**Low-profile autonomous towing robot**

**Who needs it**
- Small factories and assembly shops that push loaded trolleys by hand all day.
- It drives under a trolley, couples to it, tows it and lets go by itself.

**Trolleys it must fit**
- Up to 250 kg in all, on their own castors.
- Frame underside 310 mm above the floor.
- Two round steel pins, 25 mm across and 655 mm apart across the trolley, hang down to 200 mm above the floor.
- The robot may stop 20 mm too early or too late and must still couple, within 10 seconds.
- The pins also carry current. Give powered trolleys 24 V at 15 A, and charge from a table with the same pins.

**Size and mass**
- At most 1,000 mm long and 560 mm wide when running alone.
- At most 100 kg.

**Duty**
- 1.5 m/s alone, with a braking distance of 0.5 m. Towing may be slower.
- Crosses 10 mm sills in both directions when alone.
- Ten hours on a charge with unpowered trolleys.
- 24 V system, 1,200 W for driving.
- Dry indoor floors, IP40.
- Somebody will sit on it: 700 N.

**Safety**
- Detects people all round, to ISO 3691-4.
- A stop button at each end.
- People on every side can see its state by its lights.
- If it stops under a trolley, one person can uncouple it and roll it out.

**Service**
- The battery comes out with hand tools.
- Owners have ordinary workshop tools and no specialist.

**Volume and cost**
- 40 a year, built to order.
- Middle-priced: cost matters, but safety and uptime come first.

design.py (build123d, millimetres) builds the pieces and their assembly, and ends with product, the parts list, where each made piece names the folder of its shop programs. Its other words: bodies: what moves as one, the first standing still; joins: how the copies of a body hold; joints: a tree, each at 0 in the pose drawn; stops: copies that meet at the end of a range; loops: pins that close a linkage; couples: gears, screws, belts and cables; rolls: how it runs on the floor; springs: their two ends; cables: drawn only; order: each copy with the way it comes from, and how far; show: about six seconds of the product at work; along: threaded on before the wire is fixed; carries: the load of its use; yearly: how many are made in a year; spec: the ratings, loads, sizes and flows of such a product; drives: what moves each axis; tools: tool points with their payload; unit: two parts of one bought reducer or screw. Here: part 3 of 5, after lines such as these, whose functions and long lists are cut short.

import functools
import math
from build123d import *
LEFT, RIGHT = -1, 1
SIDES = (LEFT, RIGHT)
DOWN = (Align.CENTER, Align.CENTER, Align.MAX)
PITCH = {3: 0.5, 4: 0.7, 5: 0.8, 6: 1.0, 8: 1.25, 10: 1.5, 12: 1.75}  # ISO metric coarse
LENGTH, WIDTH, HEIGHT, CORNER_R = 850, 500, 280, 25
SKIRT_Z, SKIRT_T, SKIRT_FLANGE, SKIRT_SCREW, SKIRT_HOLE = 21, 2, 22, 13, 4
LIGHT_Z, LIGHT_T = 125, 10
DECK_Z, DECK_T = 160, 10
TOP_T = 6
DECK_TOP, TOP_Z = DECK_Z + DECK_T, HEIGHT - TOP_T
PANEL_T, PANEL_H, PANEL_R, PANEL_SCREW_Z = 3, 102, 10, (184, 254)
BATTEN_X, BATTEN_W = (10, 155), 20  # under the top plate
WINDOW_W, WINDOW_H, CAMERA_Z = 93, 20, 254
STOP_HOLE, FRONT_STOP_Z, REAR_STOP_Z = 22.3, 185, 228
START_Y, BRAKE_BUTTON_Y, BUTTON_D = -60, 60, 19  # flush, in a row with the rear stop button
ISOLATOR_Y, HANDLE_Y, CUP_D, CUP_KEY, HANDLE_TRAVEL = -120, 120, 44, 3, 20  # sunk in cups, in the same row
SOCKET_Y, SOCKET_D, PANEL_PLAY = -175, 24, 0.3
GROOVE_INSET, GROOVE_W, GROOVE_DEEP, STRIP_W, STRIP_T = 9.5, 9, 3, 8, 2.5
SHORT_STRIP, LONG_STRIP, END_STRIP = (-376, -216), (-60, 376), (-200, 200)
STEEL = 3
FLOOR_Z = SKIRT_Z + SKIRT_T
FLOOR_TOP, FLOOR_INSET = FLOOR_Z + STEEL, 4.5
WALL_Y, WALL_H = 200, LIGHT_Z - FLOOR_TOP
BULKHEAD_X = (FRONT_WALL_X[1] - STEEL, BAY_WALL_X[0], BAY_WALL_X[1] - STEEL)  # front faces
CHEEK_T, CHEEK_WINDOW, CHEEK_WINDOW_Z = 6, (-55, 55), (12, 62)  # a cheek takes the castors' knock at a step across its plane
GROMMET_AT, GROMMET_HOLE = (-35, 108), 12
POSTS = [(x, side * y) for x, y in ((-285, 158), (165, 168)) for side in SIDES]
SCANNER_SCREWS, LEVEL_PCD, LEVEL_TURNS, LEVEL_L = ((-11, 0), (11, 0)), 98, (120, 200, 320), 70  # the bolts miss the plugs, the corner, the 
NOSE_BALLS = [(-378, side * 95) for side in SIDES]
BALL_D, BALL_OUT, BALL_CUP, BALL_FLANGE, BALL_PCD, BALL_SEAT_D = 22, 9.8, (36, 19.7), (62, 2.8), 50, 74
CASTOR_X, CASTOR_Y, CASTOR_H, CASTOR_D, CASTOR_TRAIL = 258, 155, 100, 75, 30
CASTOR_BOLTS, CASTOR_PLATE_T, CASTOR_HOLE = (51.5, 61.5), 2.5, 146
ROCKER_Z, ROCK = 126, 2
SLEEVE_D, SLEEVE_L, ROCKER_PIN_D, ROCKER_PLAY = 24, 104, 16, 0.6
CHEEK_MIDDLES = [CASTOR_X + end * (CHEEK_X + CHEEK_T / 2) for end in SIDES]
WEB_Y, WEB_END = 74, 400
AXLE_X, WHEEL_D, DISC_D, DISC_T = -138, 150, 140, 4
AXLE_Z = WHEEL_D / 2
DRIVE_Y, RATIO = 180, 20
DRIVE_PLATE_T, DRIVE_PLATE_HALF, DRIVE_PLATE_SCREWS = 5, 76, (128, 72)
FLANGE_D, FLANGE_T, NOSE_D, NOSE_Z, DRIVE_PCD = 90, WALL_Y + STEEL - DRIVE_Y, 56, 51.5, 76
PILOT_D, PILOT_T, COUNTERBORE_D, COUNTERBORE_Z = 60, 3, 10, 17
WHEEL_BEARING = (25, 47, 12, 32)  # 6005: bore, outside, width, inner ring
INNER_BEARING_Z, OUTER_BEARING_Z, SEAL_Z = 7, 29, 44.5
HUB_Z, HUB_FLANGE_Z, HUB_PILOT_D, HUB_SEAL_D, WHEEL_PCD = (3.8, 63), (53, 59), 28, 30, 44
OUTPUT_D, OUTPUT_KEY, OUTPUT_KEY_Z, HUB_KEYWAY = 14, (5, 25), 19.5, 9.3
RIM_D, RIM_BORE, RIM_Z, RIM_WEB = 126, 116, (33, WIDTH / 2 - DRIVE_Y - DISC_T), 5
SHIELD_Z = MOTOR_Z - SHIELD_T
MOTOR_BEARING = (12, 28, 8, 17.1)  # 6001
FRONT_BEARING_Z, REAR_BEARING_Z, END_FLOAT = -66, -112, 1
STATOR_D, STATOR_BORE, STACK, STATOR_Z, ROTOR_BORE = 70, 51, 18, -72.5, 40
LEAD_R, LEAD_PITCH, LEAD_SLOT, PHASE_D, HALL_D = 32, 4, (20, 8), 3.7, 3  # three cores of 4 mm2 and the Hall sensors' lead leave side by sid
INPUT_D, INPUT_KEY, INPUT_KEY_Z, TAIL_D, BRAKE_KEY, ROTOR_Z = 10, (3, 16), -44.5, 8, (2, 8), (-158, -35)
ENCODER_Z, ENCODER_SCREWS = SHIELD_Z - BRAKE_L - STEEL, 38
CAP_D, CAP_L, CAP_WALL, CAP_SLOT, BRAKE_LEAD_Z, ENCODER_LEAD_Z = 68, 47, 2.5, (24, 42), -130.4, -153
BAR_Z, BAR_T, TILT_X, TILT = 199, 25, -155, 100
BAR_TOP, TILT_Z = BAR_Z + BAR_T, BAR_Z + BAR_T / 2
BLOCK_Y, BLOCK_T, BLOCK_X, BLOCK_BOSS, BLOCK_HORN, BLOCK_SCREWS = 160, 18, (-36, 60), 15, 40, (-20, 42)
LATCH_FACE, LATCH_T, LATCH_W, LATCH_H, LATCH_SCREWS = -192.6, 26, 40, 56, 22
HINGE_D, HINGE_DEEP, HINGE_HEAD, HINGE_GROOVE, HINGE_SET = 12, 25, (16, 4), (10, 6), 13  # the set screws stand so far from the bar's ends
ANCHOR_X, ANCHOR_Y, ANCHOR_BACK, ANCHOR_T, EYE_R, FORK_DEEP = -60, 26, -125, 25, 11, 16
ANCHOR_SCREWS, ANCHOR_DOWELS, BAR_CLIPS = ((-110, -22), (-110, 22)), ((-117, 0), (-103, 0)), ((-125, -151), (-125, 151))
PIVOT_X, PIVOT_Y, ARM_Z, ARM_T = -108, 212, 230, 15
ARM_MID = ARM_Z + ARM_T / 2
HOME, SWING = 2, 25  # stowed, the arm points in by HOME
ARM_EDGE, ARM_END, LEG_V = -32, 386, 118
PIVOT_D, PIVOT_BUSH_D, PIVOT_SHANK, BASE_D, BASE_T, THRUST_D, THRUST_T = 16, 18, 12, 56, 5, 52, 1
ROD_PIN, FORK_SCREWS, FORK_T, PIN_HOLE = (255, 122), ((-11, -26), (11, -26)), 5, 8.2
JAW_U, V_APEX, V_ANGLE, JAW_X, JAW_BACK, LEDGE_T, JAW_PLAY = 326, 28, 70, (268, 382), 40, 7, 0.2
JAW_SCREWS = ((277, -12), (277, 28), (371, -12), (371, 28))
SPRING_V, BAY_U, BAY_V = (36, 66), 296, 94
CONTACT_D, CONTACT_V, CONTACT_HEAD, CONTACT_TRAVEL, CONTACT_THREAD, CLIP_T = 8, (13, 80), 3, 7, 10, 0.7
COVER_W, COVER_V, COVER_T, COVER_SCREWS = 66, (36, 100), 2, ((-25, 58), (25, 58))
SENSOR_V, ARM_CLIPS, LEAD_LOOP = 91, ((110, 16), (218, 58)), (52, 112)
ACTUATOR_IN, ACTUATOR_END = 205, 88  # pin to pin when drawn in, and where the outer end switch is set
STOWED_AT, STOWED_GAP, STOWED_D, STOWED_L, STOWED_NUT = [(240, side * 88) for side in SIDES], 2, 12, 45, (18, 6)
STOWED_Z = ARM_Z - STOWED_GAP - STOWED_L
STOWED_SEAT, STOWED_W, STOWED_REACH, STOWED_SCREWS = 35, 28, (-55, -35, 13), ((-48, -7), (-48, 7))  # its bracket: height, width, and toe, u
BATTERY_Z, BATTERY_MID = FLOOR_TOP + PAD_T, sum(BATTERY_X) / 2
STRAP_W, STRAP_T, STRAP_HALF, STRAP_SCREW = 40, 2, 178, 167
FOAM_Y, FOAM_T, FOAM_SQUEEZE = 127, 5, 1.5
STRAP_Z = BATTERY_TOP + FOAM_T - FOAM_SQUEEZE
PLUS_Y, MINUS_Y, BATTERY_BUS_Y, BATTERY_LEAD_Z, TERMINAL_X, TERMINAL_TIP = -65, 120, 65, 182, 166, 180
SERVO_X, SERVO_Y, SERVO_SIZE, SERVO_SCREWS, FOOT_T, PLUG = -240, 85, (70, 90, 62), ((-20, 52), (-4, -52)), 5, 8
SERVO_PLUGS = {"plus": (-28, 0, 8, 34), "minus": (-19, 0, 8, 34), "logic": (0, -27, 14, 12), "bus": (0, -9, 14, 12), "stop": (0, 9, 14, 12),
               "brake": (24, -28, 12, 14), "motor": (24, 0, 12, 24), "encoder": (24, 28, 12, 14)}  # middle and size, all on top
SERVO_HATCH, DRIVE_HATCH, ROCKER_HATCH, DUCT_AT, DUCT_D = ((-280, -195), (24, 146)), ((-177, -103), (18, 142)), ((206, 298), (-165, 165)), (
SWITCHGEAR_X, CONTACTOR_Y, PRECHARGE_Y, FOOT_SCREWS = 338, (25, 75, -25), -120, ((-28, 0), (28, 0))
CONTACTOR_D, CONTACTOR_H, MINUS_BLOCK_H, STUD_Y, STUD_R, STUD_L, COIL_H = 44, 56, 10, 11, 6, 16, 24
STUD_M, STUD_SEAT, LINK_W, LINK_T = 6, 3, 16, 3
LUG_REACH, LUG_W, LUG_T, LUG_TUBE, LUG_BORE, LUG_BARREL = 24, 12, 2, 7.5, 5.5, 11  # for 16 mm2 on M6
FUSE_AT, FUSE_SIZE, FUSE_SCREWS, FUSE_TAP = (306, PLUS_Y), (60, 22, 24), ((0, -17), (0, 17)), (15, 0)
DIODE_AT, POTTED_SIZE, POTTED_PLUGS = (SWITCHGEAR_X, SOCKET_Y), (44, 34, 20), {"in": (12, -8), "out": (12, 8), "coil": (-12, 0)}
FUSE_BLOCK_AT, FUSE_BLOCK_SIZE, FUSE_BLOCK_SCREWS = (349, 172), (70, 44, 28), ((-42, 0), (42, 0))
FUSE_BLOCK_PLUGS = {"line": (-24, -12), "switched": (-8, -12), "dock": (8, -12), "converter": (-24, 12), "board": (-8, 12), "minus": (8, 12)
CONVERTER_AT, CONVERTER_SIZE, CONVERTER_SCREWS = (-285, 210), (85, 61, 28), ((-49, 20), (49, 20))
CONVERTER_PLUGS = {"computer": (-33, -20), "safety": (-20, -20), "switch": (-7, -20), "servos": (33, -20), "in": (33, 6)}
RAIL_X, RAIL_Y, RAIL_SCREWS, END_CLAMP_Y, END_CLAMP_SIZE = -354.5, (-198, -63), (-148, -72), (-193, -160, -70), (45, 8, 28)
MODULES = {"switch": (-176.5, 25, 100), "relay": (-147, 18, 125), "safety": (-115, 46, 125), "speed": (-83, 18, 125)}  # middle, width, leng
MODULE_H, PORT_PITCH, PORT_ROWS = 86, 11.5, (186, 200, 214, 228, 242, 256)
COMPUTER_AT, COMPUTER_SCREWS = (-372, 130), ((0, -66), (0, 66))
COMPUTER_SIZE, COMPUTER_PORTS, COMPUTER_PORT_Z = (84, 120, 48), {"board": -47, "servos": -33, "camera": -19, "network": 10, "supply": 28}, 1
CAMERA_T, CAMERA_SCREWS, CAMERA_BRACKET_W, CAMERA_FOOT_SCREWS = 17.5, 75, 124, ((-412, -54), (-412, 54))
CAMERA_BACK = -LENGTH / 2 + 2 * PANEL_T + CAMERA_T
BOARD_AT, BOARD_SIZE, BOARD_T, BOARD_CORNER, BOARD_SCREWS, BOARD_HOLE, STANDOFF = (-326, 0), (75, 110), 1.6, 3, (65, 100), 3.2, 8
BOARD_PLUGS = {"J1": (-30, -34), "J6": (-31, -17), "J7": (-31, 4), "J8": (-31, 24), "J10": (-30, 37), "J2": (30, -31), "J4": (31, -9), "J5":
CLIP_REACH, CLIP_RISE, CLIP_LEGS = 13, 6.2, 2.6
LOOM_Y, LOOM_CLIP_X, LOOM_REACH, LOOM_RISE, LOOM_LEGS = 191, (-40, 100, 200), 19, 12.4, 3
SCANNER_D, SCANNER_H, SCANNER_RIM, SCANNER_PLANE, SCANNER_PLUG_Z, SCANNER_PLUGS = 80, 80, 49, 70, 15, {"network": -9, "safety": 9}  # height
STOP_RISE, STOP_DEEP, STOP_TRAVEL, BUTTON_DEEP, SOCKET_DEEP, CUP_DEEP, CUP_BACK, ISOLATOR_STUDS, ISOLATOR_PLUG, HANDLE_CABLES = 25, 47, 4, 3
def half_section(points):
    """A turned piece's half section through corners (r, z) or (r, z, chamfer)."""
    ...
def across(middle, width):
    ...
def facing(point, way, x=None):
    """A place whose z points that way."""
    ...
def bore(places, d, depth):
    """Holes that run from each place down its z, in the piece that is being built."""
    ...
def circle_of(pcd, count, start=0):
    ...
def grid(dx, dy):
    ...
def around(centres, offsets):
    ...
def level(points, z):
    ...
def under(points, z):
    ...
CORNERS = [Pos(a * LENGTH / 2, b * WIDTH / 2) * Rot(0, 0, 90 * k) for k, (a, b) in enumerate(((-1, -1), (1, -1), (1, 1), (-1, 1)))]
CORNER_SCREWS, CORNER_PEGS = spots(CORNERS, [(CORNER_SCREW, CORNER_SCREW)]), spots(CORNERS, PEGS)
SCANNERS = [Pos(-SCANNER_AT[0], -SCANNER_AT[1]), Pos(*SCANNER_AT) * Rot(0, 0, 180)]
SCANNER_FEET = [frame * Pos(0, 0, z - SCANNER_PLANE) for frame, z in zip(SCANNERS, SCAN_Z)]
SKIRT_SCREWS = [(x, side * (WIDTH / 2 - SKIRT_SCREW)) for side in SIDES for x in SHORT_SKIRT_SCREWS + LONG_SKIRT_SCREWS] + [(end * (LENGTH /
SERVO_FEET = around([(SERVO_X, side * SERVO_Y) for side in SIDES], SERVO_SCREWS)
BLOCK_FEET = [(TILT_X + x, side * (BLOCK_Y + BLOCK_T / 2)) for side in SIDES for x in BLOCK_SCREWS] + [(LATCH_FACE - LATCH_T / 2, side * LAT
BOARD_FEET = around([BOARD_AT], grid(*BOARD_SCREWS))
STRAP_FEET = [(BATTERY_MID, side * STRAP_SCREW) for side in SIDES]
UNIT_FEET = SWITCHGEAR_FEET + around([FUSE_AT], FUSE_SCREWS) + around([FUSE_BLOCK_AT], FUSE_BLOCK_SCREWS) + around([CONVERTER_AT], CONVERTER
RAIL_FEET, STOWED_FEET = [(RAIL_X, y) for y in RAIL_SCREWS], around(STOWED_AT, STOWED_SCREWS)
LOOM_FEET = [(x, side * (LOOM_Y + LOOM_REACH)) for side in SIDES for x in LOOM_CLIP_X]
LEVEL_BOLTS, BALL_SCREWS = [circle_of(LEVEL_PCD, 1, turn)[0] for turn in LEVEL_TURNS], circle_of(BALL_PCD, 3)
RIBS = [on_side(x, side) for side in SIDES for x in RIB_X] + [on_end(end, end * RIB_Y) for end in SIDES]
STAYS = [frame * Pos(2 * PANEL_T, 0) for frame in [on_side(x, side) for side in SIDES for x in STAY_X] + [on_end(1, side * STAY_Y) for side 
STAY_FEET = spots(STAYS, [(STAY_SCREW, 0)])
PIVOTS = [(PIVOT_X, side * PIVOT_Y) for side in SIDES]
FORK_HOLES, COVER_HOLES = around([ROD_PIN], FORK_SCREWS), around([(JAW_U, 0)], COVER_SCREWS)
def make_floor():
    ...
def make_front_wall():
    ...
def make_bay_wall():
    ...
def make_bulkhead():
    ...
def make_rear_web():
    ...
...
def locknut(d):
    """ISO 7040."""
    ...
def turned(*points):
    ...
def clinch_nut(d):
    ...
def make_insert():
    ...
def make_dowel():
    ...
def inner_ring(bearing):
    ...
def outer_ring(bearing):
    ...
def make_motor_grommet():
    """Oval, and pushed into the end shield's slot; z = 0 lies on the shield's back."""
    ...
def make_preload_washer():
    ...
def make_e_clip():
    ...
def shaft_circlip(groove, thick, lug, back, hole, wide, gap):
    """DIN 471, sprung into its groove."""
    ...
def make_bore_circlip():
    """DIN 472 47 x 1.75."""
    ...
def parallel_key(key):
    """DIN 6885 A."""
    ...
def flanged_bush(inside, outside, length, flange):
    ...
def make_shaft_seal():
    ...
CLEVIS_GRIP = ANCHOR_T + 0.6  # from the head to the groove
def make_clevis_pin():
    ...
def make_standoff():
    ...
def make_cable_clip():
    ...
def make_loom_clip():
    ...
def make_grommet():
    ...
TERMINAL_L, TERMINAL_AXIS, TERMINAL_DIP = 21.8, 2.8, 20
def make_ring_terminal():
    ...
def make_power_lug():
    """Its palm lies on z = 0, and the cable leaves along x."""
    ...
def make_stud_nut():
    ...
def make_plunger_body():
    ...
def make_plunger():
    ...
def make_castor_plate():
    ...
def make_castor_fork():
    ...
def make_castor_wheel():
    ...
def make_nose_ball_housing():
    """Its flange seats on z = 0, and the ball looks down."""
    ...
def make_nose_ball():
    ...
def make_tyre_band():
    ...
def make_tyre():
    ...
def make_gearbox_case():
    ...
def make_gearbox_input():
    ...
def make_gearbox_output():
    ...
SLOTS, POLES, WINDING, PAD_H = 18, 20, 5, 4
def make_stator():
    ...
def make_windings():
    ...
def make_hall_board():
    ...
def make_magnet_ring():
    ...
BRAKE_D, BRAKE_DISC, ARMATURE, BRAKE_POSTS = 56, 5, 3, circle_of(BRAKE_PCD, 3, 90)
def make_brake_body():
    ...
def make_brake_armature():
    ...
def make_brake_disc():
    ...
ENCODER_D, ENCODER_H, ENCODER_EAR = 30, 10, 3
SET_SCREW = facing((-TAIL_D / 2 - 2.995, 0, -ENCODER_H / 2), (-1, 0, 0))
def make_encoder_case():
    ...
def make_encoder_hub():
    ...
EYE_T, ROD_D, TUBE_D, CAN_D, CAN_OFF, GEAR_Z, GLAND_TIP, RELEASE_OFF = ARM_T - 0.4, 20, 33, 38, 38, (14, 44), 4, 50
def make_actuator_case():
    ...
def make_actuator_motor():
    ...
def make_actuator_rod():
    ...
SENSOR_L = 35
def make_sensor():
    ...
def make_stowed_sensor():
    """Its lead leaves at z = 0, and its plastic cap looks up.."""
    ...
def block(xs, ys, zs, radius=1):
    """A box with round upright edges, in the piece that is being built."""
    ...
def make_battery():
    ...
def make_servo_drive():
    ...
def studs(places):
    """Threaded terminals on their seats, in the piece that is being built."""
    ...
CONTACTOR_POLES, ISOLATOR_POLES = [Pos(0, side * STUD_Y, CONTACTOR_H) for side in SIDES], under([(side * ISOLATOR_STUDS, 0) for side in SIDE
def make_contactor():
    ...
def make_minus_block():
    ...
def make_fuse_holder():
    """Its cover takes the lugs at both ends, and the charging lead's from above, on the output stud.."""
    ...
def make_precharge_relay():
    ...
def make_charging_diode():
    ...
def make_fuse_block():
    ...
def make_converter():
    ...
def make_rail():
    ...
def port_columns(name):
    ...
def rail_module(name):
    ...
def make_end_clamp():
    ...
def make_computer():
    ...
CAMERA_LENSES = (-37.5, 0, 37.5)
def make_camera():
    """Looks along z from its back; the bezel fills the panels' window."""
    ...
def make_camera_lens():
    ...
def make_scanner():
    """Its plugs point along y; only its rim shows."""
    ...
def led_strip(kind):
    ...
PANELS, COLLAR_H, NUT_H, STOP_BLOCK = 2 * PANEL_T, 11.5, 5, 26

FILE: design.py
def make_stop_body():
    return turned((0, -16), (11, -16), (11, 0), (12.5, 0), (12.5, COLLAR_H, 0.6), (11.1, COLLAR_H), (11.1, 4), (0, 4))


def make_stop_head():
    foot, rim = 4 + STOP_TRAVEL, STOP_RISE - 2
    with BuildPart() as head:
        with BuildSketch(Plane.XZ):
            with BuildLine():
                Polyline((0, STOP_RISE), (0, foot), (11, foot), (11, rim - 4), (15, rim - 1.5), (15, rim))
                TangentArc((0, STOP_RISE), (15, rim), tangent=(1, 0))
            make_face()
        revolve(axis=Axis.Z)
    return head.part


def make_stop_contacts():
    with BuildPart() as contacts:
        block(across(0, STOP_BLOCK), across(0, STOP_BLOCK), (-22, -16), 3)
        for side in SIDES:
            block(across(side * 5, 10), across(0, STOP_BLOCK), (-STOP_DEEP, -22))
    return contacts.part


def panel_nut(d):
    return turned((d / 2, -PANELS - NUT_H), (d / 2 + 2.5, -PANELS - NUT_H, 0.5), (d / 2 + 2.5, -PANELS), (d / 2, -PANELS))


def make_push_button():
    r = BUTTON_D / 2
    return turned((0, -BUTTON_DEEP), (r - 2, -BUTTON_DEEP), (r - 2, -16), (r, -16), (r, 0), (r + 1.5, 0), (r + 1.5, 2, 1), (r - 2, 2), (r - 2, 1.5), (0, 1.5))


def cup():
    """A flush body with a key for the panel's notch, in the piece that is being built."""
    r, barrel = CUP_D / 2, CUP_DEEP + 6
    revolve(half_section([(0, -CUP_BACK), (r - 2, -CUP_BACK, 1), (r - 2, -barrel), (r, -barrel), (r, 0), (r + 4, 0), (r + 4, 2, 1), (r - 2.5, 2), (r - 2.5, -CUP_DEEP), (0, -CUP_DEEP)]), Axis.Z)
    with Locations((0, r, 0)):
        Box(CUP_KEY, 4, PANELS - 1, align=DOWN)


def make_isolator():
    with BuildPart() as body:
        cup()
        studs(ISOLATOR_POLES)
        with Locations((0, ISOLATOR_PLUG, -CUP_BACK)):
            Box(8, 6, PLUG, align=DOWN)  # the auxiliary contact's plug
        bore([(0, 0, -CUP_DEEP)], 12.1, 15)
        bore([(0, 0, -CUP_DEEP - 10.9)], 18.2, 4.1)
    return body.part


def make_isolator_knob():
    seat = -CUP_DEEP
    with BuildPart() as knob:
        revolve(half_section([(0, seat - 14), (9, seat - 14), (9, seat - 11), (6, seat - 11), (6, seat), (19, seat), (19, seat + 3, 1), (0, seat + 3)]), Axis.Z)
        block(across(0, 8), across(0, 36), (seat + 3, 1), 3)
    return knob.part


def make_release_cup():
    with BuildPart() as body:
        cup()
        with Locations(*[(side * HANDLE_CABLES, 0, -CUP_BACK) for side in SIDES]):
            Cylinder(4, PLUG, align=DOWN)
        bore([(0, 0, -CUP_DEEP)], 6.1, 6)
        bore([(0, 0, -CUP_DEEP - 6)], 12.2, HANDLE_TRAVEL + 3)
    return body.part


def make_release_handle():
    foot = -CUP_DEEP - HANDLE_TRAVEL - 9
    with BuildPart() as handle:
        revolve(half_section([(0, foot), (6, foot), (6, foot + 3), (3, foot + 3), (3, -4), (0, -4)]), Axis.Z)
        block(across(0, 32), across(0, 8), (-4, 1), 3)
    return handle.part


def make_charging_socket():
    r = SOCKET_D / 2
    with BuildPart() as socket:
        revolve(half_section([(0, -SOCKET_DEEP), (r - 3, -SOCKET_DEEP), (r - 3, -18), (r, -18), (r, 0), (r + 3, 0), (r + 3, 2, 1), (0, 2)]), Axis.Z)
        bore([(side * 4.5, 0, 2) for side in SIDES], 4, 14)
        bore([(0, 6, 2)], 2, 10)  # the pilot contact
    return socket.part


# ---- Where everything stands ----
def placed(places):
    return [p if isinstance(p, Location) else Pos(*p) for p in places]


def copies(piece, frames, places=((0, 0, 0),)):
    """The piece at each of the places, in each of the frames."""
    return [frame * place * piece for frame in placed(frames) for place in placed(places)]


def lengthwise(y, z, x=0):
    """For a flat piece that stands along x; its thickness runs from y toward the left."""
    return facing((x, y, z), (0, -1, 0), (1, 0, 0))


def crosswise(x, z):
    """For a flat piece that stands along y; its thickness runs from x toward the rear."""
    return facing((x, 0, z), (1, 0, 0), (0, 1, 0))


def on_arm(side, u, v, z):
    """A point of an arm, z above its underside."""
    return (ARMS[side == RIGHT] * Pos(u, -side * v, z)).position


def on_arms(points, z, way=(0, 0, 1), x=(1, 0, 0)):
    """The same places on the left arm, then on the right one."""
    return [arm * facing((u, -side * v, z), (way[0], -side * way[1], way[2]), (x[0], -side * x[1], x[2])) for side, arm in zip(SIDES, ARMS) for u, v in points]


def rod_pin(side, swing):
    return (ARMS[side == RIGHT] * Rot(0, 0, side * swing) * Pos(ROD_PIN[0], -side * ROD_PIN[1], ARM_T / 2)).position


WALLS = [lengthwise(side * (WALL_Y + STEEL / 2) + STEEL / 2, FLOOR_TOP) for side in SIDES]
DRIVES = [facing((AXLE_X, side * DRIVE_Y, AXLE_Z), (0, side, 0), (-1, 0, 0)) for side in SIDES]
STATOR, BRAKE = facing((0, 0, STATOR_Z), (0, 0, -1), (1, 0, 0)), facing((0, 0, SHIELD_Z), (0, 0, -1), (0, -1, 0))
ROCKER = facing((CASTOR_X, 0, ROCKER_Z), (1, 0, 0), (0, 1, 0))
CASTORS = [Pos(CASTOR_X, side * CASTOR_Y, CASTOR_H) for side in SIDES]
CASTOR_HOLES = around([(CASTOR_X, side * CASTOR_Y) for side in SIDES], grid(*CASTOR_BOLTS))
ARMS = [Pos(PIVOT_X, side * PIVOT_Y, ARM_Z) * Rot(0, 0, -side * HOME) for side in SIDES]
ANCHORS = [Vector(ANCHOR_X, side * ANCHOR_Y, ARM_MID) for side in SIDES]
THRUSTS = [rod_pin(side, 0) - anchor for side, anchor in zip(SIDES, ANCHORS)]
ACTUATORS = [facing(anchor, thrust, thrust.cross(Vector(0, 0, side))) for side, anchor, thrust in zip(SIDES, ANCHORS, THRUSTS)]
OPEN_THRUST = rod_pin(LEFT, SWING) - ANCHORS[0]
ROD_OUT, STROKE, ACTUATOR_SWING = THRUSTS[0].length - ACTUATOR_IN, OPEN_THRUST.length - THRUSTS[0].length, math.ceil(OPEN_THRUST.get_angle(THRUSTS[0]))
CLEVIS_PINS = [Pos(ANCHOR_X, side * ANCHOR_Y, BAR_TOP + ANCHOR_T) for side in SIDES] + on_arms([ROD_PIN], ARM_T + FORK_T)
DIP = (-math.cos(math.radians(TERMINAL_DIP)), 0, -math.sin(math.radians(TERMINAL_DIP)))
TERMINALS = on_arms([(JAW_U, CONTACT_V[1])], ARM_T / 2, (0, 1, 0), DIP)
P_CLIPS = [facing((x, y - math.copysign(CLIP_REACH, y), BAR_TOP), (0, 0, 1), (0, y, 0)) for x, y in BAR_CLIPS] + on_arms([(u, v + CLIP_REACH) for u, v in ARM_CLIPS], 0, (0, 0, -1), (0, -1, 0))
LOOM_CLIPS = [facing((x, side * LOOM_Y, DECK_TOP), (0, 0, 1), (0, side, 0)) for side in SIDES for x in LOOM_CLIP_X]
NOSE_SEATS = level(NOSE_BALLS, FLOOR_TOP)
UPPER_CORNERS, LOWER_CORNERS = [c * Pos(0, 0, DECK_TOP) for c in CORNERS], [c * Pos(0, 0, FLOOR_TOP) for c in CORNERS]
STOPS = [facing((-LENGTH / 2, 0, FRONT_STOP_Z), (-1, 0, 0), (0, 1, 0)), facing((LENGTH / 2, 0, REAR_STOP_Z), (1, 0, 0), (0, 1, 0))]
START, BRAKE_BUTTON, ISOLATOR, HANDLE, SOCKET = (STOPS[1] * Pos(y, 0) for y in (START_Y, BRAKE_BUTTON_Y, ISOLATOR_Y, HANDLE_Y, SOCKET_Y))
CAMERA = facing((CAMERA_BACK, 0, CAMERA_Z), (-1, 0, 0), (0, 1, 0))
LATCH = facing((LATCH_FACE - LATCH_T, 0, TILT_Z), (-1, 0, 0), (0, 1, 0))
BOARD_TOP = DECK_TOP + STANDOFF + BOARD_T
(K1_IN, K1_OUT), (K2_IN, K2_OUT), (K3_IN, K3_OUT) = ([(Pos(SWITCHGEAR_X, y, DECK_TOP + STUD_SEAT) * pole).position for pole in CONTACTOR_POLES] for y in CONTACTOR_Y)
ISOLATOR_IN, ISOLATOR_OUT = ((ISOLATOR * pole * Pos(0, 0, STUD_SEAT)).position for pole in ISOLATOR_POLES)
# Each lug of 16 mm2 points at its cable's first corner.
FUSE_CORNER = Vector(ISOLATOR_IN.X - LUG_TUBE / 2, PLUS_Y, BATTERY_LEAD_Z)
LINE_CORNER, DRIVE_CORNER = Vector(FUSE_CORNER.X, -40, K1_IN.Z + LUG_TUBE / 2), Vector(298, 136, K2_OUT.Z + LUG_TUBE / 2)
POWER_LUGS = [facing(stud, up, corner - stud - Vector(up) * LUG_TUBE / 2) for stud, up, corner in (
    (K1_IN, (0, 0, 1), LINE_CORNER), (K2_OUT, (0, 0, 1), DRIVE_CORNER), (ISOLATOR_IN, (-1, 0, 0), FUSE_CORNER), (ISOLATOR_OUT, (-1, 0, 0), LINE_CORNER))]
STUD_NUTS = [Pos(K3_IN), Pos(K3_OUT), *[Pos(stud) * Pos(0, 0, LINK_T) for stud in (K1_OUT, K2_IN)], *[place * Pos(0, 0, LUG_T) for place in POWER_LUGS]]
LOWER_INSERTS, UPPER_INSERTS = inserts_of(WALL_H), inserts_of(TOP_Z - DECK_TOP) + corner_inserts(PANELS)

if __name__ == "__main__":
    assembly = Compound(children=[
        Pos(0, 0, FLOOR_Z) * make_floor(),  # Floor-1
        *copies(make_front_wall(), WALLS),  # Front wall
        *copies(make_bay_wall(), WALLS),  # Bay wall
        *copies(make_bulkhead(), [crosswise(x, FLOOR_TOP) for x in BULKHEAD_X]),  # Bulkhead
        *copies(make_rear_web(), [lengthwise(side * (WEB_Y + STEEL / 2) + STEEL / 2, FLOOR_TOP) for side in SIDES]),  # Rear web
        *copies(make_rocker_cheek(), [crosswise(x - CHEEK_T / 2, FLOOR_TOP) for x in CHEEK_MIDDLES]),  # Rocker cheek
        *copies(make_skirt_rib(), RIBS, [lengthwise(STEEL / 2, FLOOR_TOP)]),  # Skirt rib
        *copies(clinch_nut(6), DRIVES, under(grid(*DRIVE_PLATE_SCREWS), FLANGE_T - STEEL)),  # Wall nut
        *copies(clinch_nut(4), under(SERVO_FEET, FLOOR_Z)),  # Floor nut
        *copies(make_grommet(), [facing((GROMMET_AT[0], side * (WALL_Y + STEEL), GROMMET_AT[1]), (0, side, 0)) for side in SIDES]),  # Grommet
        *copies(make_post(), level(POSTS, FLOOR_TOP)),  # Post
        *copies(button_screw(8, 20), under(POSTS, FLOOR_Z)),  # Post foot screw
        Pos(0, 0, DECK_Z) * make_deck(),  # Deck-1
        *copies(socket_screw(8, 25), level(POSTS, DECK_TOP)),  # Deck screw

        Pos(CASTOR_X, 0, CASTOR_H) * make_rocker_beam(),  # Rocker beam-1
        ROCKER * make_rocker_sleeve(),  # Rocker sleeve-1
        *copies(flanged_bush(ROCKER_PIN_D, PIVOT_BUSH_D, 12, 24), [ROCKER], [facing((0, 0, end * SLEEVE_L / 2), (0, 0, end)) for end in SIDES]),  # Rocker bush
        ROCKER * make_rocker_pin(),  # Rocker pin-1
        *copies(shaft_circlip(ROCKER_GROOVE[0], 1, 3.7, 2.2, 1.7, 3.4, 3.3), [ROCKER], [facing((0, 0, end * ROCKER_CLIP_Z), (0, 0, end), (-1, 0, 0)) for end in SIDES]),  # Rocker circlip
        *copies(make_castor_plate(), CASTORS, [Rot(0, 0, 90)]),  # Castor plate
        *copies(make_castor_fork(), CASTORS, [Rot(0, 0, 180)]),  # Castor fork
        *copies(make_castor_wheel(), CASTORS, [Rot(0, 0, 180)]),  # Castor wheel
        *copies(button_screw(8, 16), under(CASTOR_HOLES, CASTOR_H - CASTOR_PLATE_T)),  # Castor bolt
        *copies(locknut(8), level(CASTOR_HOLES, CASTOR_H + STEEL)),  # Castor nut
        *copies(make_nose_spacer(), NOSE_SEATS),  # Nose spacer
        *copies(make_nose_ball_housing(), NOSE_SEATS),  # Nose ball housing
        *copies(make_nose_ball(), NOSE_SEATS),  # Nose ball
        *copies(button_screw(4, 8), NOSE_SEATS, under(BALL_SCREWS, -BALL_FLANGE[1])),  # Nose ball screw

        *copies(make_bearing_housing(), DRIVES),  # Bearing housing
        *copies(inner_ring(WHEEL_BEARING), DRIVES, [(0, 0, INNER_BEARING_Z), (0, 0, OUTER_BEARING_Z)]),  # Wheel bearing inner ring
        *copies(outer_ring(WHEEL_BEARING), DRIVES, [(0, 0, INNER_BEARING_Z), (0, 0, OUTER_BEARING_Z)]),  # Wheel bearing outer ring
        *copies(make_bearing_spacer(), DRIVES, [(0, 0, INNER_BEARING_Z + WHEEL_BEARING[2])]),  # Bearing spacer
        *copies(make_bore_circlip(), DRIVES, [(0, 0, SEAT_TOP)]),  # Bore circlip
        *copies(make_shaft_seal(), DRIVES, under([(0, 0)], NOSE_Z)),  # Hub seal
        *copies(make_wheel_hub(), DRIVES),  # Wheel hub
        *copies(shaft_circlip(HUB_GROOVE[0], 1.2, 4.4, 3, 2, 4, 4.2), DRIVES, under([(0, 0)], INNER_BEARING_Z)),  # Hub circlip
        *copies(make_gearbox_case(), DRIVES),  # Gearbox case
        *copies(make_gearbox_input(), DRIVES),  # Gearbox input
        *copies(make_gearbox_output(), DRIVES),  # Gearbox output
        *copies(parallel_key(OUTPUT_KEY), DRIVES, [OUTPUT_SEAT]),  # Output key
        *copies(socket_screw(5, 25), DRIVES, level(GEARBOX_SCREWS, COUNTERBORE_Z)),  # Gearbox screw
        *copies(make_motor_housing(), DRIVES),  # Motor housing
        *copies(make_stator(), DRIVES, [STATOR]),  # Stator
        *copies(make_windings(), DRIVES, [STATOR]),  # Windings
        *copies(make_hall_board(), DRIVES, [STATOR]),  # Hall board
        *copies(make_magnet_ring(), DRIVES, [STATOR]),  # Magnet ring
        *copies(make_rotor_shaft(), DRIVES),  # Rotor shaft
        *copies(inner_ring(MOTOR_BEARING), DRIVES, [(0, 0, FRONT_BEARING_Z), (0, 0, REAR_BEARING_Z)]),  # Motor bearing inner ring
        *copies(outer_ring(MOTOR_BEARING), DRIVES, [(0, 0, FRONT_BEARING_Z), (0, 0, REAR_BEARING_Z)]),  # Motor bearing outer ring
        *copies(parallel_key(INPUT_KEY), DRIVES, [INPUT_SEAT]),  # Input key
        *copies(parallel_key(BRAKE_KEY), DRIVES, [BRAKE_SEAT]),  # Brake key
        *copies(make_preload_washer(), DRIVES, [(0, 0, REAR_BEARING_Z - END_FLOAT)]),  # Preload washer
        *copies(make_end_shield(), DRIVES),  # End shield
        *copies(socket_screw(5, 70), DRIVES, under(TIE_SCREWS, SHIELD_Z)),  # Tie screw
        *copies(make_motor_grommet(), DRIVES, [(LEAD_R, 0, SHIELD_Z)]),  # Motor grommet
        *copies(make_brake_body(), DRIVES, [BRAKE]),  # Brake body
        *copies(make_brake_armature(), DRIVES, [BRAKE]),  # Brake armature
        *copies(make_brake_disc(), DRIVES, [BRAKE]),  # Brake disc
        *copies(make_encoder_plate(), DRIVES, [(0, 0, ENCODER_Z)]),  # Encoder plate
        *copies(socket_screw(3, 40), DRIVES, under(BRAKE_SCREWS, ENCODER_Z)),  # Brake screw
        *copies(make_encoder_case(), DRIVES, [(0, 0, ENCODER_Z)]),  # Encoder case
        *copies(make_encoder_hub(), DRIVES, [(0, 0, ENCODER_Z)]),  # Encoder hub
        *copies(set_screw(3, 3), DRIVES, [Pos(0, 0, ENCODER_Z) * SET_SCREW]),  # Encoder set screw
        *copies(socket_screw(3, 6), DRIVES, under(ENCODER_FEET, ENCODER_Z - ENCODER_EAR)),  # Encoder screw
        *copies(make_motor_cap(), DRIVES, [(0, 0, SHIELD_Z)]),  # Motor cap
        *copies(socket_screw(4, 10), DRIVES, under(CAP_SCREWS, SHIELD_Z - 3)),  # Cap screw
        *copies(make_drive_plate(), DRIVES, [(0, 0, FLANGE_T)]),  # Drive plate
        *copies(socket_screw(8, 20), DRIVES, level(HOUSING_SCREWS, FLANGE_T + DRIVE_PLATE_T)),  # Housing screw
        *copies(button_screw(6, 16), DRIVES, level(grid(*DRIVE_PLATE_SCREWS), FLANGE_T + DRIVE_PLATE_T)),  # Drive plate screw
        *copies(make_wheel_rim(), DRIVES),  # Wheel rim
        *copies(make_tyre_band(), DRIVES),  # Tyre band
        *copies(make_tyre(), DRIVES),  # Tyre
        *copies(sunk_screw(5, 10), DRIVES, level(WHEEL_SCREWS, HUB_FLANGE_Z[1] + RIM_WEB)),  # Wheel screw
        *copies(make_wheel_disc(), DRIVES, [(0, 0, RIM_Z[1])]),  # Wheel disc

        *copies(make_lower_corner(), LOWER_CORNERS),  # Lower corner
        *copies(make_insert(), LOWER_CORNERS, LOWER_INSERTS),  # Lower corner insert
        *copies(button_screw(4, 12), under(CORNER_SCREWS, FLOOR_Z)),  # Lower corner screw
        Pos(0, -WIDTH / 2, SKIRT_Z) * make_left_front_skirt(),  # Left front skirt-1
        Pos(0, -WIDTH / 2, SKIRT_Z) * make_left_rear_skirt(),  # Left rear skirt-1
        Pos(0, WIDTH / 2, SKIRT_Z) * make_right_front_skirt(),  # Right front skirt-1
        Pos(0, WIDTH / 2, SKIRT_Z) * make_right_rear_skirt(),  # Right rear skirt-1
        *copies(make_end_skirt(), [Pos(end * LENGTH / 2, 0, SKIRT_Z) * Rot(0, 0, end * 90) for end in SIDES]),  # End skirt
        *copies(button_screw(3, 6), under(SKIRT_SCREWS, SKIRT_Z)),  # Skirt screw
        Pos(0, 0, LIGHT_Z) * make_light_plate(),  # Light plate-1
        *copies(make_waist_band(), [Pos(0, 0, LIGHT_Z)], [Rot(0, 0, 180), Rot(0, 0, 0)]),  # Waist band

        *copies(led_strip("short"), [Pos(0, 0, LIGHT_Z + GROOVE_DEEP)], STRIPS["short"]),  # Short LED strip
        *copies(led_strip("long"), [Pos(0, 0, LIGHT_Z + GROOVE_DEEP)], STRIPS["long"]),  # Long LED strip
        *copies(led_strip("end"), [Pos(0, 0, LIGHT_Z + GROOVE_DEEP)], STRIPS["end"]),  # End LED strip
        *copies(make_light_plate_bush(), level(CORNER_SCREWS, LIGHT_Z)),  # Light plate bush
        *copies(sunk_screw(4, 20), level(CORNER_SCREWS, LIGHT_Z + LIGHT_T)),  # Light plate screw
        *copies(make_upper_corner(), UPPER_CORNERS),  # Upper corner
        *copies(make_insert(), UPPER_CORNERS, UPPER_INSERTS),  # Upper corner insert
        *copies(sunk_screw(4, 20), under(CORNER_SCREWS, DECK_Z)),  # Upper corner screw
        *copies(make_panel_stay(), STAYS, [(0, 0, DECK_TOP)]),  # Panel stay
        *copies(button_screw(6, 12), level(STAY_FEET, DECK_TOP + STRAP_T)),  # Stay screw
        *copies(make_side_liner(), [lengthwise(side * (WIDTH / 2 - 1.5 * PANEL_T) + PANEL_T / 2, 0) for side in SIDES]),  # Side liner
        *copies(make_side_panel(), [lengthwise(side * (WIDTH - PANEL_T) / 2 + PANEL_T / 2, 0) for side in SIDES]),  # Side panel
        crosswise(PANEL_T - LENGTH / 2, 0) * make_front_liner(),  # Front liner-1
        crosswise(-LENGTH / 2, 0) * make_front_panel(),  # Front panel-1
        crosswise(LENGTH / 2 - PANELS, 0) * make_rear_liner(),  # Rear liner-1
        crosswise(LENGTH / 2 - PANEL_T, 0) * make_rear_panel(),  # Rear panel-1
        *copies(button_screw(4, 12), UPPER_CORNERS, corner_inserts(0)),  # Panel screw
        Pos(0, 0, TOP_Z) * make_top_plate(),  # Top plate-1
        *copies(make_batten(), [(x, 0, TOP_Z - TOP_T) for x in BATTEN_X]),  # Batten
        lengthwise(TOP_T / 2, 0) * make_keel(),  # Keel-1
        *copies(make_top_bush(), level(CORNER_SCREWS, TOP_Z)),  # Top bush
        *copies(sunk_screw(4, 16), level(CORNER_SCREWS, HEIGHT)),  # Top screw

        *copies(make_hinge_block(), [lengthwise(side * (BLOCK_Y + BLOCK_T / 2) + BLOCK_T / 2, TILT_Z, TILT_X) for side in SIDES]),  # Hinge block
        crosswise(LATCH_FACE - LATCH_T, DECK_TOP) * make_latch_block(),  # Latch block-1
        *copies(sunk_screw(8, 25), under(BLOCK_FEET, DECK_Z)),  # Block screw
        *copies(flanged_bush(12, HINGE_BUSH_D, 15, 20), [facing((TILT_X, side * BLOCK_Y, TILT_Z), (0, -side, 0)) for side in SIDES]),  # Hinge bush
        *copies(make_hinge_pin(), [(0, 0, BAR_Z)], BAR_ENDS),  # Hinge pin
        *copies(set_screw(5, 8), level(HINGE_SCREWS, TILT_Z + HINGE_GROOVE[0] / 2 + 8)),  # Hinge screw
        LATCH * make_plunger_body(),  # Latch body-1
        LATCH * make_plunger(),  # Latch plunger-1
        Pos(0, 0, BAR_Z) * make_cross_bar(),  # Cross bar-1
        *copies(make_dowel(), level(ANCHOR_DOWELS, BAR_TOP - 9)),  # Anchor dowel
        Pos(0, 0, BAR_TOP) * make_actuator_anchor(),  # Actuator anchor-1
        *copies(socket_screw(8, 45), level(ANCHOR_SCREWS, BAR_TOP + ANCHOR_T)),  # Anchor screw
        *copies(make_pivot_base(), level(PIVOTS, BAR_TOP)),  # Pivot base
        *copies(make_thrust_washer(), ARMS, [(0, 0, -THRUST_T), (0, 0, ARM_T)]),  # Thrust washer
        *copies(flanged_bush(PIVOT_D, PIVOT_BUSH_D, 6, 24), ARMS, [*under([(0, 0)], 0), (0, 0, ARM_T)]),  # Arm bush
        *copies(make_pivot_cap(), level(PIVOTS, ARM_Z + ARM_T + THRUST_T)),  # Pivot cap
        *copies(ring(*PIVOT_SHIM), level(PIVOTS, ARM_Z + ARM_T + THRUST_T + BASE_T)),  # Pivot shim
        *copies(make_arm_pivot(), level(PIVOTS, BAR_TOP + BASE_T)),  # Arm pivot
        *copies(ring(*PIVOT_WASHER), under(PIVOTS, BAR_Z)),  # Pivot washer
        *copies(locknut(PIVOT_M), under(PIVOTS, BAR_Z - PIVOT_WASHER[2])),  # Pivot nut
        ARMS[0] * make_left_arm(),  # Left arm-1
        ARMS[1] * make_right_arm(),  # Right arm-1
        ARMS[0] * make_left_jaw(),  # Left jaw-1
        ARMS[1] * make_right_jaw(),  # Right jaw-1
        *copies(sunk_screw(4, 14), on_arms(JAW_SCREWS, ARM_T)),  # Jaw screw
        *copies(make_contact_shaft(), on_arms([(JAW_U, 0)], ARM_T / 2, (0, 1, 0))),  # Contact shaft
        *copies(make_e_clip(), on_arms([(JAW_U, SPRING_V[0])], ARM_T / 2, (0, 1, 0), (0, 0, -1))),  # Contact clip
        *copies(make_contact_spring(), on_arms([(JAW_U, SPRING_V[0] + CLIP_T)], ARM_T / 2, (0, 1, 0))),  # Contact spring
        *copies(make_ring_terminal(), TERMINALS),  # Contact terminal
        *copies(button_screw(4, 8), TERMINALS, [(0, 0, 1)]),  # Terminal screw
        *copies(make_sensor(), on_arms([(JAW_U, SENSOR_V)], ARM_T / 2, (0, 1, 0))),  # Contact sensor
        *copies(nut(8, 13, 4), on_arms([(JAW_U, LEG_V)], ARM_T / 2, (0, 1, 0))),  # Sensor nut
        *copies(make_contact_cover(), [arm * Pos(JAW_U, 0, ARM_T) * Rot(0, 0, 90 + side * 90) for side, arm in zip(SIDES, ARMS)]),  # Contact cover
        *copies(button_screw(4, 10), on_arms(COVER_HOLES, ARM_T + COVER_T)),  # Cover screw
        *copies(make_fork_plate(), [arm * Pos(ROD_PIN[0], -side * ROD_PIN[1]) * Rot(0, 0, 90 + side * 90) for side, arm in zip(SIDES, ARMS)], [(0, 0, -FORK_T), (0, 0, ARM_T)]),  # Fork plate
        *copies(socket_screw(6, 35), on_arms(FORK_HOLES, ARM_T + FORK_T)),  # Fork screw
        *copies(locknut(6), on_arms(FORK_HOLES, -FORK_T, (0, 0, -1))),  # Fork nut
        *copies(make_actuator_case(), ACTUATORS),  # Actuator case
        *copies(make_actuator_motor(), ACTUATORS),  # Actuator motor
        *copies(make_actuator_rod(), ACTUATORS, [(0, 0, ROD_OUT)]),  # Actuator rod
        *copies(make_clevis_pin(), CLEVIS_PINS),  # Clevis pin
        *copies(make_e_clip(), CLEVIS_PINS, [(0, 0, -CLEVIS_GRIP - CLIP_T)]),  # Pin clip
        *copies(make_cable_clip(), P_CLIPS),  # Cable clip
        *copies(button_screw(4, 10), P_CLIPS, [(CLIP_REACH, 0, CLIP_LEGS)]),  # Clip screw
        *copies(make_loom_clip(), LOOM_CLIPS),  # Loom clip
        *copies(button_screw(5, 12), level(LOOM_FEET, DECK_TOP + LOOM_LEGS)),  # Loom screw

        Pos(BATTERY_MID, 0, FLOOR_TOP) * make_battery_pad(),  # Battery pad-1
        make_battery(),  # Battery-1
        Pos(BATTERY_MID, 0, DECK_TOP) * make_battery_strap(),  # Battery strap-1
        *copies(make_strap_pad(), [(BATTERY_MID, side * FOAM_Y, STRAP_Z - FOAM_T) for side in SIDES]),  # Strap pad
        *copies(button_screw(6, 12), level(STRAP_FEET, DECK_TOP + STRAP_T)),  # Strap screw
        *copies(make_servo_drive(), [(SERVO_X, side * SERVO_Y, FLOOR_TOP) for side in SIDES]),  # Servo drive
        *copies(socket_screw(4, 12), level(SERVO_FEET, FLOOR_TOP + FOOT_T)),  # Floor unit screw
        *copies(make_levelling_bolt(), SCANNERS, under(LEVEL_BOLTS, FLOOR_Z)),  # Levelling bolt
        *copies(nut(6, *LEVEL_NUT), SCANNER_FEET, under(LEVEL_BOLTS, -STEEL)),  # Levelling nut
        *copies(make_scanner_bracket(), SCANNER_FEET, [(0, 0, -STEEL)]),  # Scanner bracket
        *copies(nut(6, *LEVEL_NUT), SCANNER_FEET, level(LEVEL_BOLTS, 0)),  # Bracket nut
        *copies(make_scanner(), SCANNER_FEET),  # Scanner
        *copies(socket_screw(5, 10), SCANNER_FEET, under(SCANNER_SCREWS, -STEEL)),  # Scanner screw
        *copies(make_sensor_bracket(), level(STOWED_AT, DECK_TOP)),  # Sensor bracket
        *copies(button_screw(4, 10), level(STOWED_FEET, DECK_TOP + STRAP_T)),  # Sensor bracket screw
        *copies(make_stowed_sensor(), level(STOWED_AT, STOWED_Z)),  # Stowed sensor
        *copies(nut(STOWED_D, *STOWED_NUT), level(STOWED_AT, DECK_TOP + STOWED_SEAT), [(0, 0, 0), *under([(0, 0)], -STRAP_T)]),  # Stowed sensor nut
        *copies(make_contactor(), [(SWITCHGEAR_X, y, DECK_TOP) for y in CONTACTOR_Y]),  # Contactor
        Pos((K1_OUT + K2_IN) / 2) * make_contactor_link(),  # Contactor link-1
        *copies(make_power_lug(), POWER_LUGS),  # Power lug
        *copies(make_stud_nut(), STUD_NUTS),  # Stud nut
        Pos(SWITCHGEAR_X, PRECHARGE_Y, DECK_TOP) * make_precharge_relay(),  # Precharge relay-1
        Pos(SWITCHGEAR_X, MINUS_Y, DECK_TOP) * make_minus_block(),  # Minus block-1
        Pos(*FUSE_AT, DECK_TOP) * make_fuse_holder(),  # Main fuse-1
        Pos(*DIODE_AT, DECK_TOP) * make_charging_diode(),  # Charging diode-1
        Pos(*FUSE_BLOCK_AT, DECK_TOP) * make_fuse_block(),  # Fuse block-1
        Pos(*CONVERTER_AT, DECK_TOP) * make_converter(),  # Converter-1
        Pos(*COMPUTER_AT, DECK_TOP) * make_computer(),  # Computer-1
        *copies(socket_screw(4, 12), level(UNIT_FEET, DECK_TOP + FOOT_T)),  # Deck unit screw
        Pos(RAIL_X, 0, DECK_TOP) * make_rail(),  # Rail-1
        *copies(button_screw(4, 8), level(RAIL_FEET, DECK_TOP + 1)),  # Rail screw
        Pos(RAIL_X, MODULES["safety"][0], DECK_TOP) * rail_module("safety"),  # Safety controller-1
        Pos(RAIL_X, MODULES["speed"][0], DECK_TOP) * rail_module("speed"),  # Speed monitor-1
        Pos(RAIL_X, MODULES["relay"][0], DECK_TOP) * rail_module("relay"),  # Arm relay-1
        Pos(RAIL_X, MODULES["switch"][0], DECK_TOP) * rail_module("switch"),  # Network switch-1
        *copies(make_end_clamp(), [(RAIL_X, y, DECK_TOP) for y in END_CLAMP_Y]),  # End clamp
        *copies(make_standoff(), level(BOARD_FEET, DECK_TOP)),  # Standoff
        Pos(*BOARD_AT, DECK_TOP + STANDOFF) * make_coupling_board(),  # Coupling board-1
        *copies(socket_screw(3, 6), level(BOARD_FEET, BOARD_TOP)),  # Board screw
        Pos(CAMERA_BACK, 0, DECK_TOP) * make_camera_bracket(),  # Camera bracket-1
        CAMERA * make_camera(),  # Camera-1
        *copies(make_camera_lens(), [CAMERA], [(x, 0, CAMERA_T + PANELS - 1) for x in CAMERA_LENSES]),  # Camera lens
        *copies(button_screw(4, 8), [CAMERA], under([(side * CAMERA_SCREWS / 2, 0) for side in SIDES], -STRAP_T)),  # Camera screw
        *copies(button_screw(4, 10), level(CAMERA_FOOT_SCREWS, DECK_TOP + STRAP_T)),  # Camera bracket screw
        *copies(make_stop_body(), STOPS),  # Stop body
        *copies(make_stop_head(), STOPS),  # Stop head
        *copies(panel_nut(22), STOPS),  # Stop nut
        *copies(make_stop_contacts(), STOPS),  # Stop contacts
        START * make_push_button(),  # Start button-1
        START * panel_nut(BUTTON_D),  # Start button nut-1
        BRAKE_BUTTON * make_push_button(),  # Brake button-1
        BRAKE_BUTTON * panel_nut(BUTTON_D),  # Brake button nut-1
        ISOLATOR * make_isolator(),  # Isolator-1
        ISOLATOR * make_isolator_knob(),  # Isolator knob-1
        ISOLATOR * panel_nut(CUP_D),  # Isolator nut-1
        HANDLE * make_release_cup(),  # Release cup-1
        HANDLE * make_release_handle(),  # Release handle-1
        HANDLE * panel_nut(CUP_D),  # Release nut-1
        SOCKET * make_charging_socket(),  # Charging socket-1
        SOCKET * panel_nut(SOCKET_D),  # Socket nut-1
    ])


# ---- Cables ----
def stretch(body, corners, radius):
    """Points and directions along straight runs with round bends."""
    points = [Vector(c) for c in corners]
    ways = [(b - a).normalized() for a, b in zip(points, points[1:])]
    marks = [(points[0], ways[0])]
    for point, before, after in zip(points[1:], ways, ways[1:]):
        cut = radius * math.tan(math.radians(before.get_angle(after)) / 2)
        marks += [(point - before * cut, before), (point + after * cut, after)]
    return [[body, [round(v, 2) for v in point], [round(v, 3) for v in way]] for point, way in marks + [(points[-1], ways[-1])]]


def cable(d, colour, corners, *further, bend=3.3):
    """Runs on the frame, then on each further (body, corners), and hangs free in between; bend is in diameters."""
    return {"d": d, "finish": f"{colour} rubber", "through": [mark for body, run in (("frame", corners), *further) for mark in stretch(body, run, bend * d)]}


LANE = -266  # behind the rail modules' plugs
SERVO_TOP, LUG_H = FLOOR_TOP + SERVO_SIZE[2] + PLUG, 7
MINUS = Vector(SWITCHGEAR_X, MINUS_Y, DECK_TOP + MINUS_BLOCK_H + STUD_SEAT)
LOOM_X, LOOM_Z = (-230, 235), DECK_TOP + LOOM_RISE
LOOM_PLACES = {LEFT: circle_of(16.8, 10) + circle_of(6.8, 4, 45), RIGHT: [(4.1, -4.5), (-4.1, -4.5), (-7.7, 1.8), (-2.6, 2.2), (2.6, 2.2), (7.7, 1.8), (-3.5, 7.4), (3.5, 7.4)]}  # outward and up, in the clips
BAR_RUN, BAR_RUN_Z = BAR_CLIPS[1][1] - CLIP_REACH, BAR_TOP + CLIP_RISE
STRIP_Z, STRIP_Y, STRIP_X, JUMPER_Z = LIGHT_Z + GROOVE_DEEP - STRIP_T, WIDTH / 2 - GROOVE_INSET, LENGTH / 2 - GROOVE_INSET, 108
NAMES = {LEFT: "left", RIGHT: "right"}


def lug(stud, *corners):
    eye = stud + Vector(0, 0, LUG_H)
    return [eye + (Vector(corners[0]) - eye).normalized() * STUD_R, *corners]


def to_lug(corners, stud):
    return lug(stud, *corners[::-1])[::-1]


def crimped(k):
    """The mouth of a power lug."""
    return (POWER_LUGS[k] * Pos(LUG_REACH, 0, LUG_TUBE / 2)).position


def port(name, column, row, lane=LANE):
    """From a module's plug straight back to the lane."""
    y, z = MODULES[name][0] + port_columns(name)[column], PORT_ROWS[row]
    return [(RAIL_X + MODULES[name][2] / 2 + PLUG, y, z), (lane, y, z)]


def computer_port(name, lane, up=0):
    y, z = COMPUTER_AT[1] + COMPUTER_PORTS[name], COMPUTER_PORT_Z + up
    return [(COMPUTER_AT[0] + COMPUTER_SIZE[0] / 2 + PLUG, y, z), (lane, y, z)]


def riser(at, plug, top, z, aside=(0, 0)):
    """From a plug on a unit's top straight up to z."""
    (x, y), = around(around([at], [plug[:2]]), [aside])
    return [(x, y, top), (x, y, z)]


def board_port(name, z, aside=(0, 0)):
    return riser(BOARD_AT, BOARD_PLUGS[name], BOARD_TOP, z, aside)


def servo_port(side, name, z, aside=(0, 0)):
    return riser((SERVO_X, side * SERVO_Y), SERVO_PLUGS[name], SERVO_TOP, z, aside)


def fuse_port(name, z):
    return riser(FUSE_BLOCK_AT, FUSE_BLOCK_PLUGS[name], DECK_TOP + FUSE_BLOCK_SIZE[2] + PLUG, z)


def converter_port(name, z):
    return riser(CONVERTER_AT, CONVERTER_PLUGS[name], DECK_TOP + CONVERTER_SIZE[2] + PLUG, z)


def potted_port(y, name, z):
    return riser((SWITCHGEAR_X, y), POTTED_PLUGS[name], DECK_TOP + POTTED_SIZE[2] + PLUG, z)


def coil_port(number, lane, aside=0):
    y, z = CONTACTOR_Y[number - 1] + aside, DECK_TOP + COIL_H
    return [(SWITCHGEAR_X - CONTACTOR_D / 2 - 1, y, z), (lane, y, z)]


def stowed_port(side, z):
    return riser(STOWED_AT[side == RIGHT], (0, 0), STOWED_Z, z)


def scanner_port(side, name, reach):
    return [(SCANNER_FEET[side == RIGHT] * Pos(SCANNER_PLUGS[name], SCANNER_D / 2 + PLUG + out, SCANNER_PLUG_Z)).position for out in (0, reach)]


def panel_port(place, deep, lane, aside=0, up=0):
    """From the back of a unit in the rear panel forward to the lane."""
    _, y, z = (place * Pos(aside, up)).position
    return [(LENGTH / 2 - deep, y, z), (lane, y, z)]


def stop_port(k, z):
    x, y, top = (STOPS[k] * Pos(0, 0, 7 - STOP_DEEP)).position + Vector(0, 0, STOP_BLOCK / 2)
    return [(x, y, top), (x, y, z)]


def then(run, **changes):
    """One more corner, which differs from the last in x, y or z."""
    return [*run, tuple({**dict(zip("xyz", run[-1])), **changes}.values())]


def loom(side, place, front=LOOM_X[0]):
    """Forward through one side's clips."""
    out, up = LOOM_PLACES[side][place]
    return [(x, side * (LOOM_Y + out), LOOM_Z + up) for x in (LOOM_X[1], front)]


def from_rear(d, start, place, end):
    """Through the left loom to a rail module."""
    return cable(d, "black", start + loom(LEFT, place) + end[::-1])


def along_panel(run, z, place):
    """Up, and along the rear panel to above its place in the left loom."""
    return then(then(run, z=z) if run[-1][2] != z else run, y=loom(LEFT, place)[0][1])


def servo_link(d, colour, name, z, aside):
    """From the right drive's plug to the left one's, under the deck."""
    return cable(d, colour, servo_port(RIGHT, name, z, aside) + servo_port(LEFT, name, z, (aside[0], -aside[1]))[::-1])

def drive_leads(side):
    """They lie along the cap while the drive slides in, and are then plugged from above."""
    pads, x = side * (DRIVE_Y + STATOR_Z - STACK - WINDING - PAD_H), AXLE_X - LEAD_R
    motor = [cable(d, colour, [(x, pads, AXLE_Z + off), (x, side * (42 + off), AXLE_Z + off), (-190, side * (42 + off), 130 + off), *servo_port(side, "motor", 130 + off, (0, side * off))[::-1]])
             for k, (d, colour) in enumerate([(PHASE_D, "orange")] * 3 + [(HALL_D, "grey")]) for off in [(k - 1.5) * LEAD_PITCH]]
    brake = [(AXLE_X - math.sqrt(BRAKE_D ** 2 / 4 - 10 ** 2), side * (DRIVE_Y + BRAKE_LEAD_Z), AXLE_Z - 10)]
    encoder = [(AXLE_X - (ENCODER_D + PLUG) / 2, side * (DRIVE_Y + ENCODER_LEAD_Z), AXLE_Z)]
    return motor + [cable(d, colour, then(then(start, x=-194), z=z) + servo_port(side, name, z, (3, 0))[::-1]) for d, colour, start, name, z in ((3, "red", brake, "brake", 110), (4.5, "green", encoder, "encoder", 146))]


def along_arm(side, aside, far):
    """From the bar's clip in a slack loop, which the arm takes up as it opens, through both clips under the arm and on to the jaw."""
    (u1, v1), (u2, v2), (u0, v0) = *((u, v + CLIP_REACH + aside) for u, v in ARM_CLIPS), LEAD_LOOP
    loop = [(u0 - 22, v0 + aside - 14, -2), (u0 + aside, v0 + aside, -2)]
    under_arm = [(u, v, -CLIP_RISE) for u, v in ((u1 - 26 + aside, v1), (u1 + 14, v1), (u2 - 14, v2), (u2 + 8, v2))]
    y = side * (BAR_RUN - aside)
    return ("bar", [(TILT_X + 5, y, BAR_RUN_Z), (BAR_CLIPS[0][0] + 8, y, BAR_RUN_Z)]), (f"{NAMES[side]} arm", [on_arm(side, *p) for p in loop + under_arm + far])


def contact_lead(side, colour, corners):
    barrel = [(TERMINALS[side == RIGHT] * Pos(x, 0, TERMINAL_AXIS)).position for x in (TERMINAL_L + 2, TERMINAL_L - 8)]
    rise = [(x, side * (BAR_RUN + 2), BAR_RUN_Z) for x in (-214, -195)]
    return cable(5, colour, corners + rise, *along_arm(side, -2, [(242, 73, -2.8), (270, 74, -2.8)]), (f"{NAMES[side]} contact", barrel))


def sensor_lead(side, corners):
    tail, loop = SENSOR_V + SENSOR_L, SENSOR_V + SENSOR_L + 15
    far = [(242, 78, -2), (284, 80, -2), (290, loop, -2), (JAW_U, loop, ARM_T / 2), (JAW_U, tail, ARM_T / 2)]
    return cable(3, "grey", corners + [(-195, side * (BAR_RUN - 3), BAR_RUN_Z + 4)], *along_arm(side, 3, far))


def to_actuator(side, off, y):
    """Over the tilt axis and into the actuator's gear case."""
    gland = [(ACTUATORS[side == RIGHT] * Pos(-off, 0, z)).position for z in (0, GLAND_TIP)]
    return ("bar", [(TILT_X + x, side * y, ARM_MID) for x in (5, 35)]), (f"{NAMES[side]} actuator", gland)


def actuator_lead(side, plug):
    return cable(5, "black", board_port(plug, ARM_MID) + [(x, side * 58, ARM_MID) for x in (-225, -195)], *to_actuator(side, CAN_OFF, 58))


def release_cable(side, lane, corners):
    """A Bowden cable from the handle to an actuator's quick release."""
    return cable(5, "black", panel_port(HANDLE, CUP_BACK + PLUG, lane, side * HANDLE_CABLES) + corners + [(x, side * 70, ARM_MID) for x in (-228, -186)], *to_actuator(side, RELEASE_OFF, 70), bend=8)


def through_duct(aside, high, low):
    """From the board's plug for the LED strips down through the deck."""
    return then(board_port("J7", high, (aside, 0)) + [(DUCT_AT[0] + aside, DUCT_AT[1], high)], z=low)


def strip_feed(side, corners):
    (x, z), bay = GROMMET_AT, side * 170
    return cable(4.5, "white", corners + [(-225, bay, 146), (x, bay, 146), (x, bay, z), (x, side * STRIP_Y, z), (x, side * STRIP_Y, STRIP_Z)])


def strip_jumper(end, side):
    a, b = (end * (LONG_STRIP[1] - 6), side * STRIP_Y), (end * STRIP_X, side * (END_STRIP[1] - 6))
    return cable(4.5, "white", [(*a, STRIP_Z), (*a, JUMPER_Z), (*b, JUMPER_Z), (*b, STRIP_Z)])


# ---- The product ----
def made(material, finish, *names, **more):
    return {name: {"folder": name.lower().replace(" ", "_"), "material": material, "finish": finish, **more} for name in names}


def unit(name, material, finish, grams, **more):
    return {"bought": name, "material": material, "finish": finish, "grams": grams, **more}


def threads(male, d, places, length, pitch=None):
    """Threads that run from each place down its z."""
    return [{"male": male, "d": d, "pitch": pitch or PITCH[d], "from": list(place.position), "to": list((place * Pos(0, 0, -length)).position)} for place in placed(places)]


def stud_threads(poles):
    return threads(True, STUD_M, [pole * Pos(0, 0, STUD_L) for pole in poles], STUD_L - STUD_SEAT)


def all_of(name, count):
    return [f"{name}-{n + 1}" for n in range(count)]


def set_of(k, *kinds):
    """The k-th set of copies; a kind is a name, or a name and how many a set has."""
    return [f"{name}-{k * count + n + 1}" for name, count in (kind if isinstance(kind, tuple) else (kind, 1) for kind in kinds) for n in range(count)]


def put(names, way, travel):
    return {"put": [names] if isinstance(names, str) else names, "from": list(way), "travel": travel}


def group(name, first, *steps):
    return {"group": name, "steps": [{"put": [first] if isinstance(first, str) else first}, *steps]}


ABOVE, BELOW, AHEAD, BEHIND = (0, 0, 1), (0, 0, -1), (-1, 0, 0), (1, 0, 0)
S235, ALU, SHEET_ALU, STAINLESS, C45, POM = "mild steel S235", "aluminium 6061-T6", "aluminium 5052-H32", "stainless steel 304", "steel C45", "acetal (POM)"
CHASSIS, BLACK, WHITE, RED = "#26272b paint", "#1b1b1f plastic", "#f4f6f8 plastic", "#e2412c plastic"
CASTOR = "swivel castor, top plate 77 x 67, 75 x 25 polyurethane, 75 kg"
GEARBOX = "planetary gearbox 20:1, 88 mm, 45 N m"
MOTOR = "frameless brushless motor 70 x 18, bore 40, 1.25 N m, wound for 24 V 500 W, Hall sensors"
SPRING_BRAKE = "spring-applied brake 1 N m, 24 V, bore 8, 56 x 29"
ENCODER = "incremental encoder kit, 2048 pulses, 5 V, bore 8"
ACTUATOR = f"electric linear actuator 24 V 3 A, 1000 N, 15 mm/s, stroke 100, self-locking, with quick release by cable, Hall encoder, end switches set to 0 and {ACTUATOR_END}"
PLUNGER = "index plunger M16x1.5, pin 8, travel 8, with rest position"
STOP = f"low emergency stop button 22 mm, domed 30 mm head, {STOP_RISE} high, twist release, 2 NC, for panels to 6 mm"
MAIN_SWITCH = "battery isolator switch 48 V 100 A, M6 studs, flush, 44 mm hole, with an auxiliary contact and a knob that comes off for locking out"
RELEASE = "pull handle for two Bowden cables, flush, 44 mm hole, travel 20, spring return"
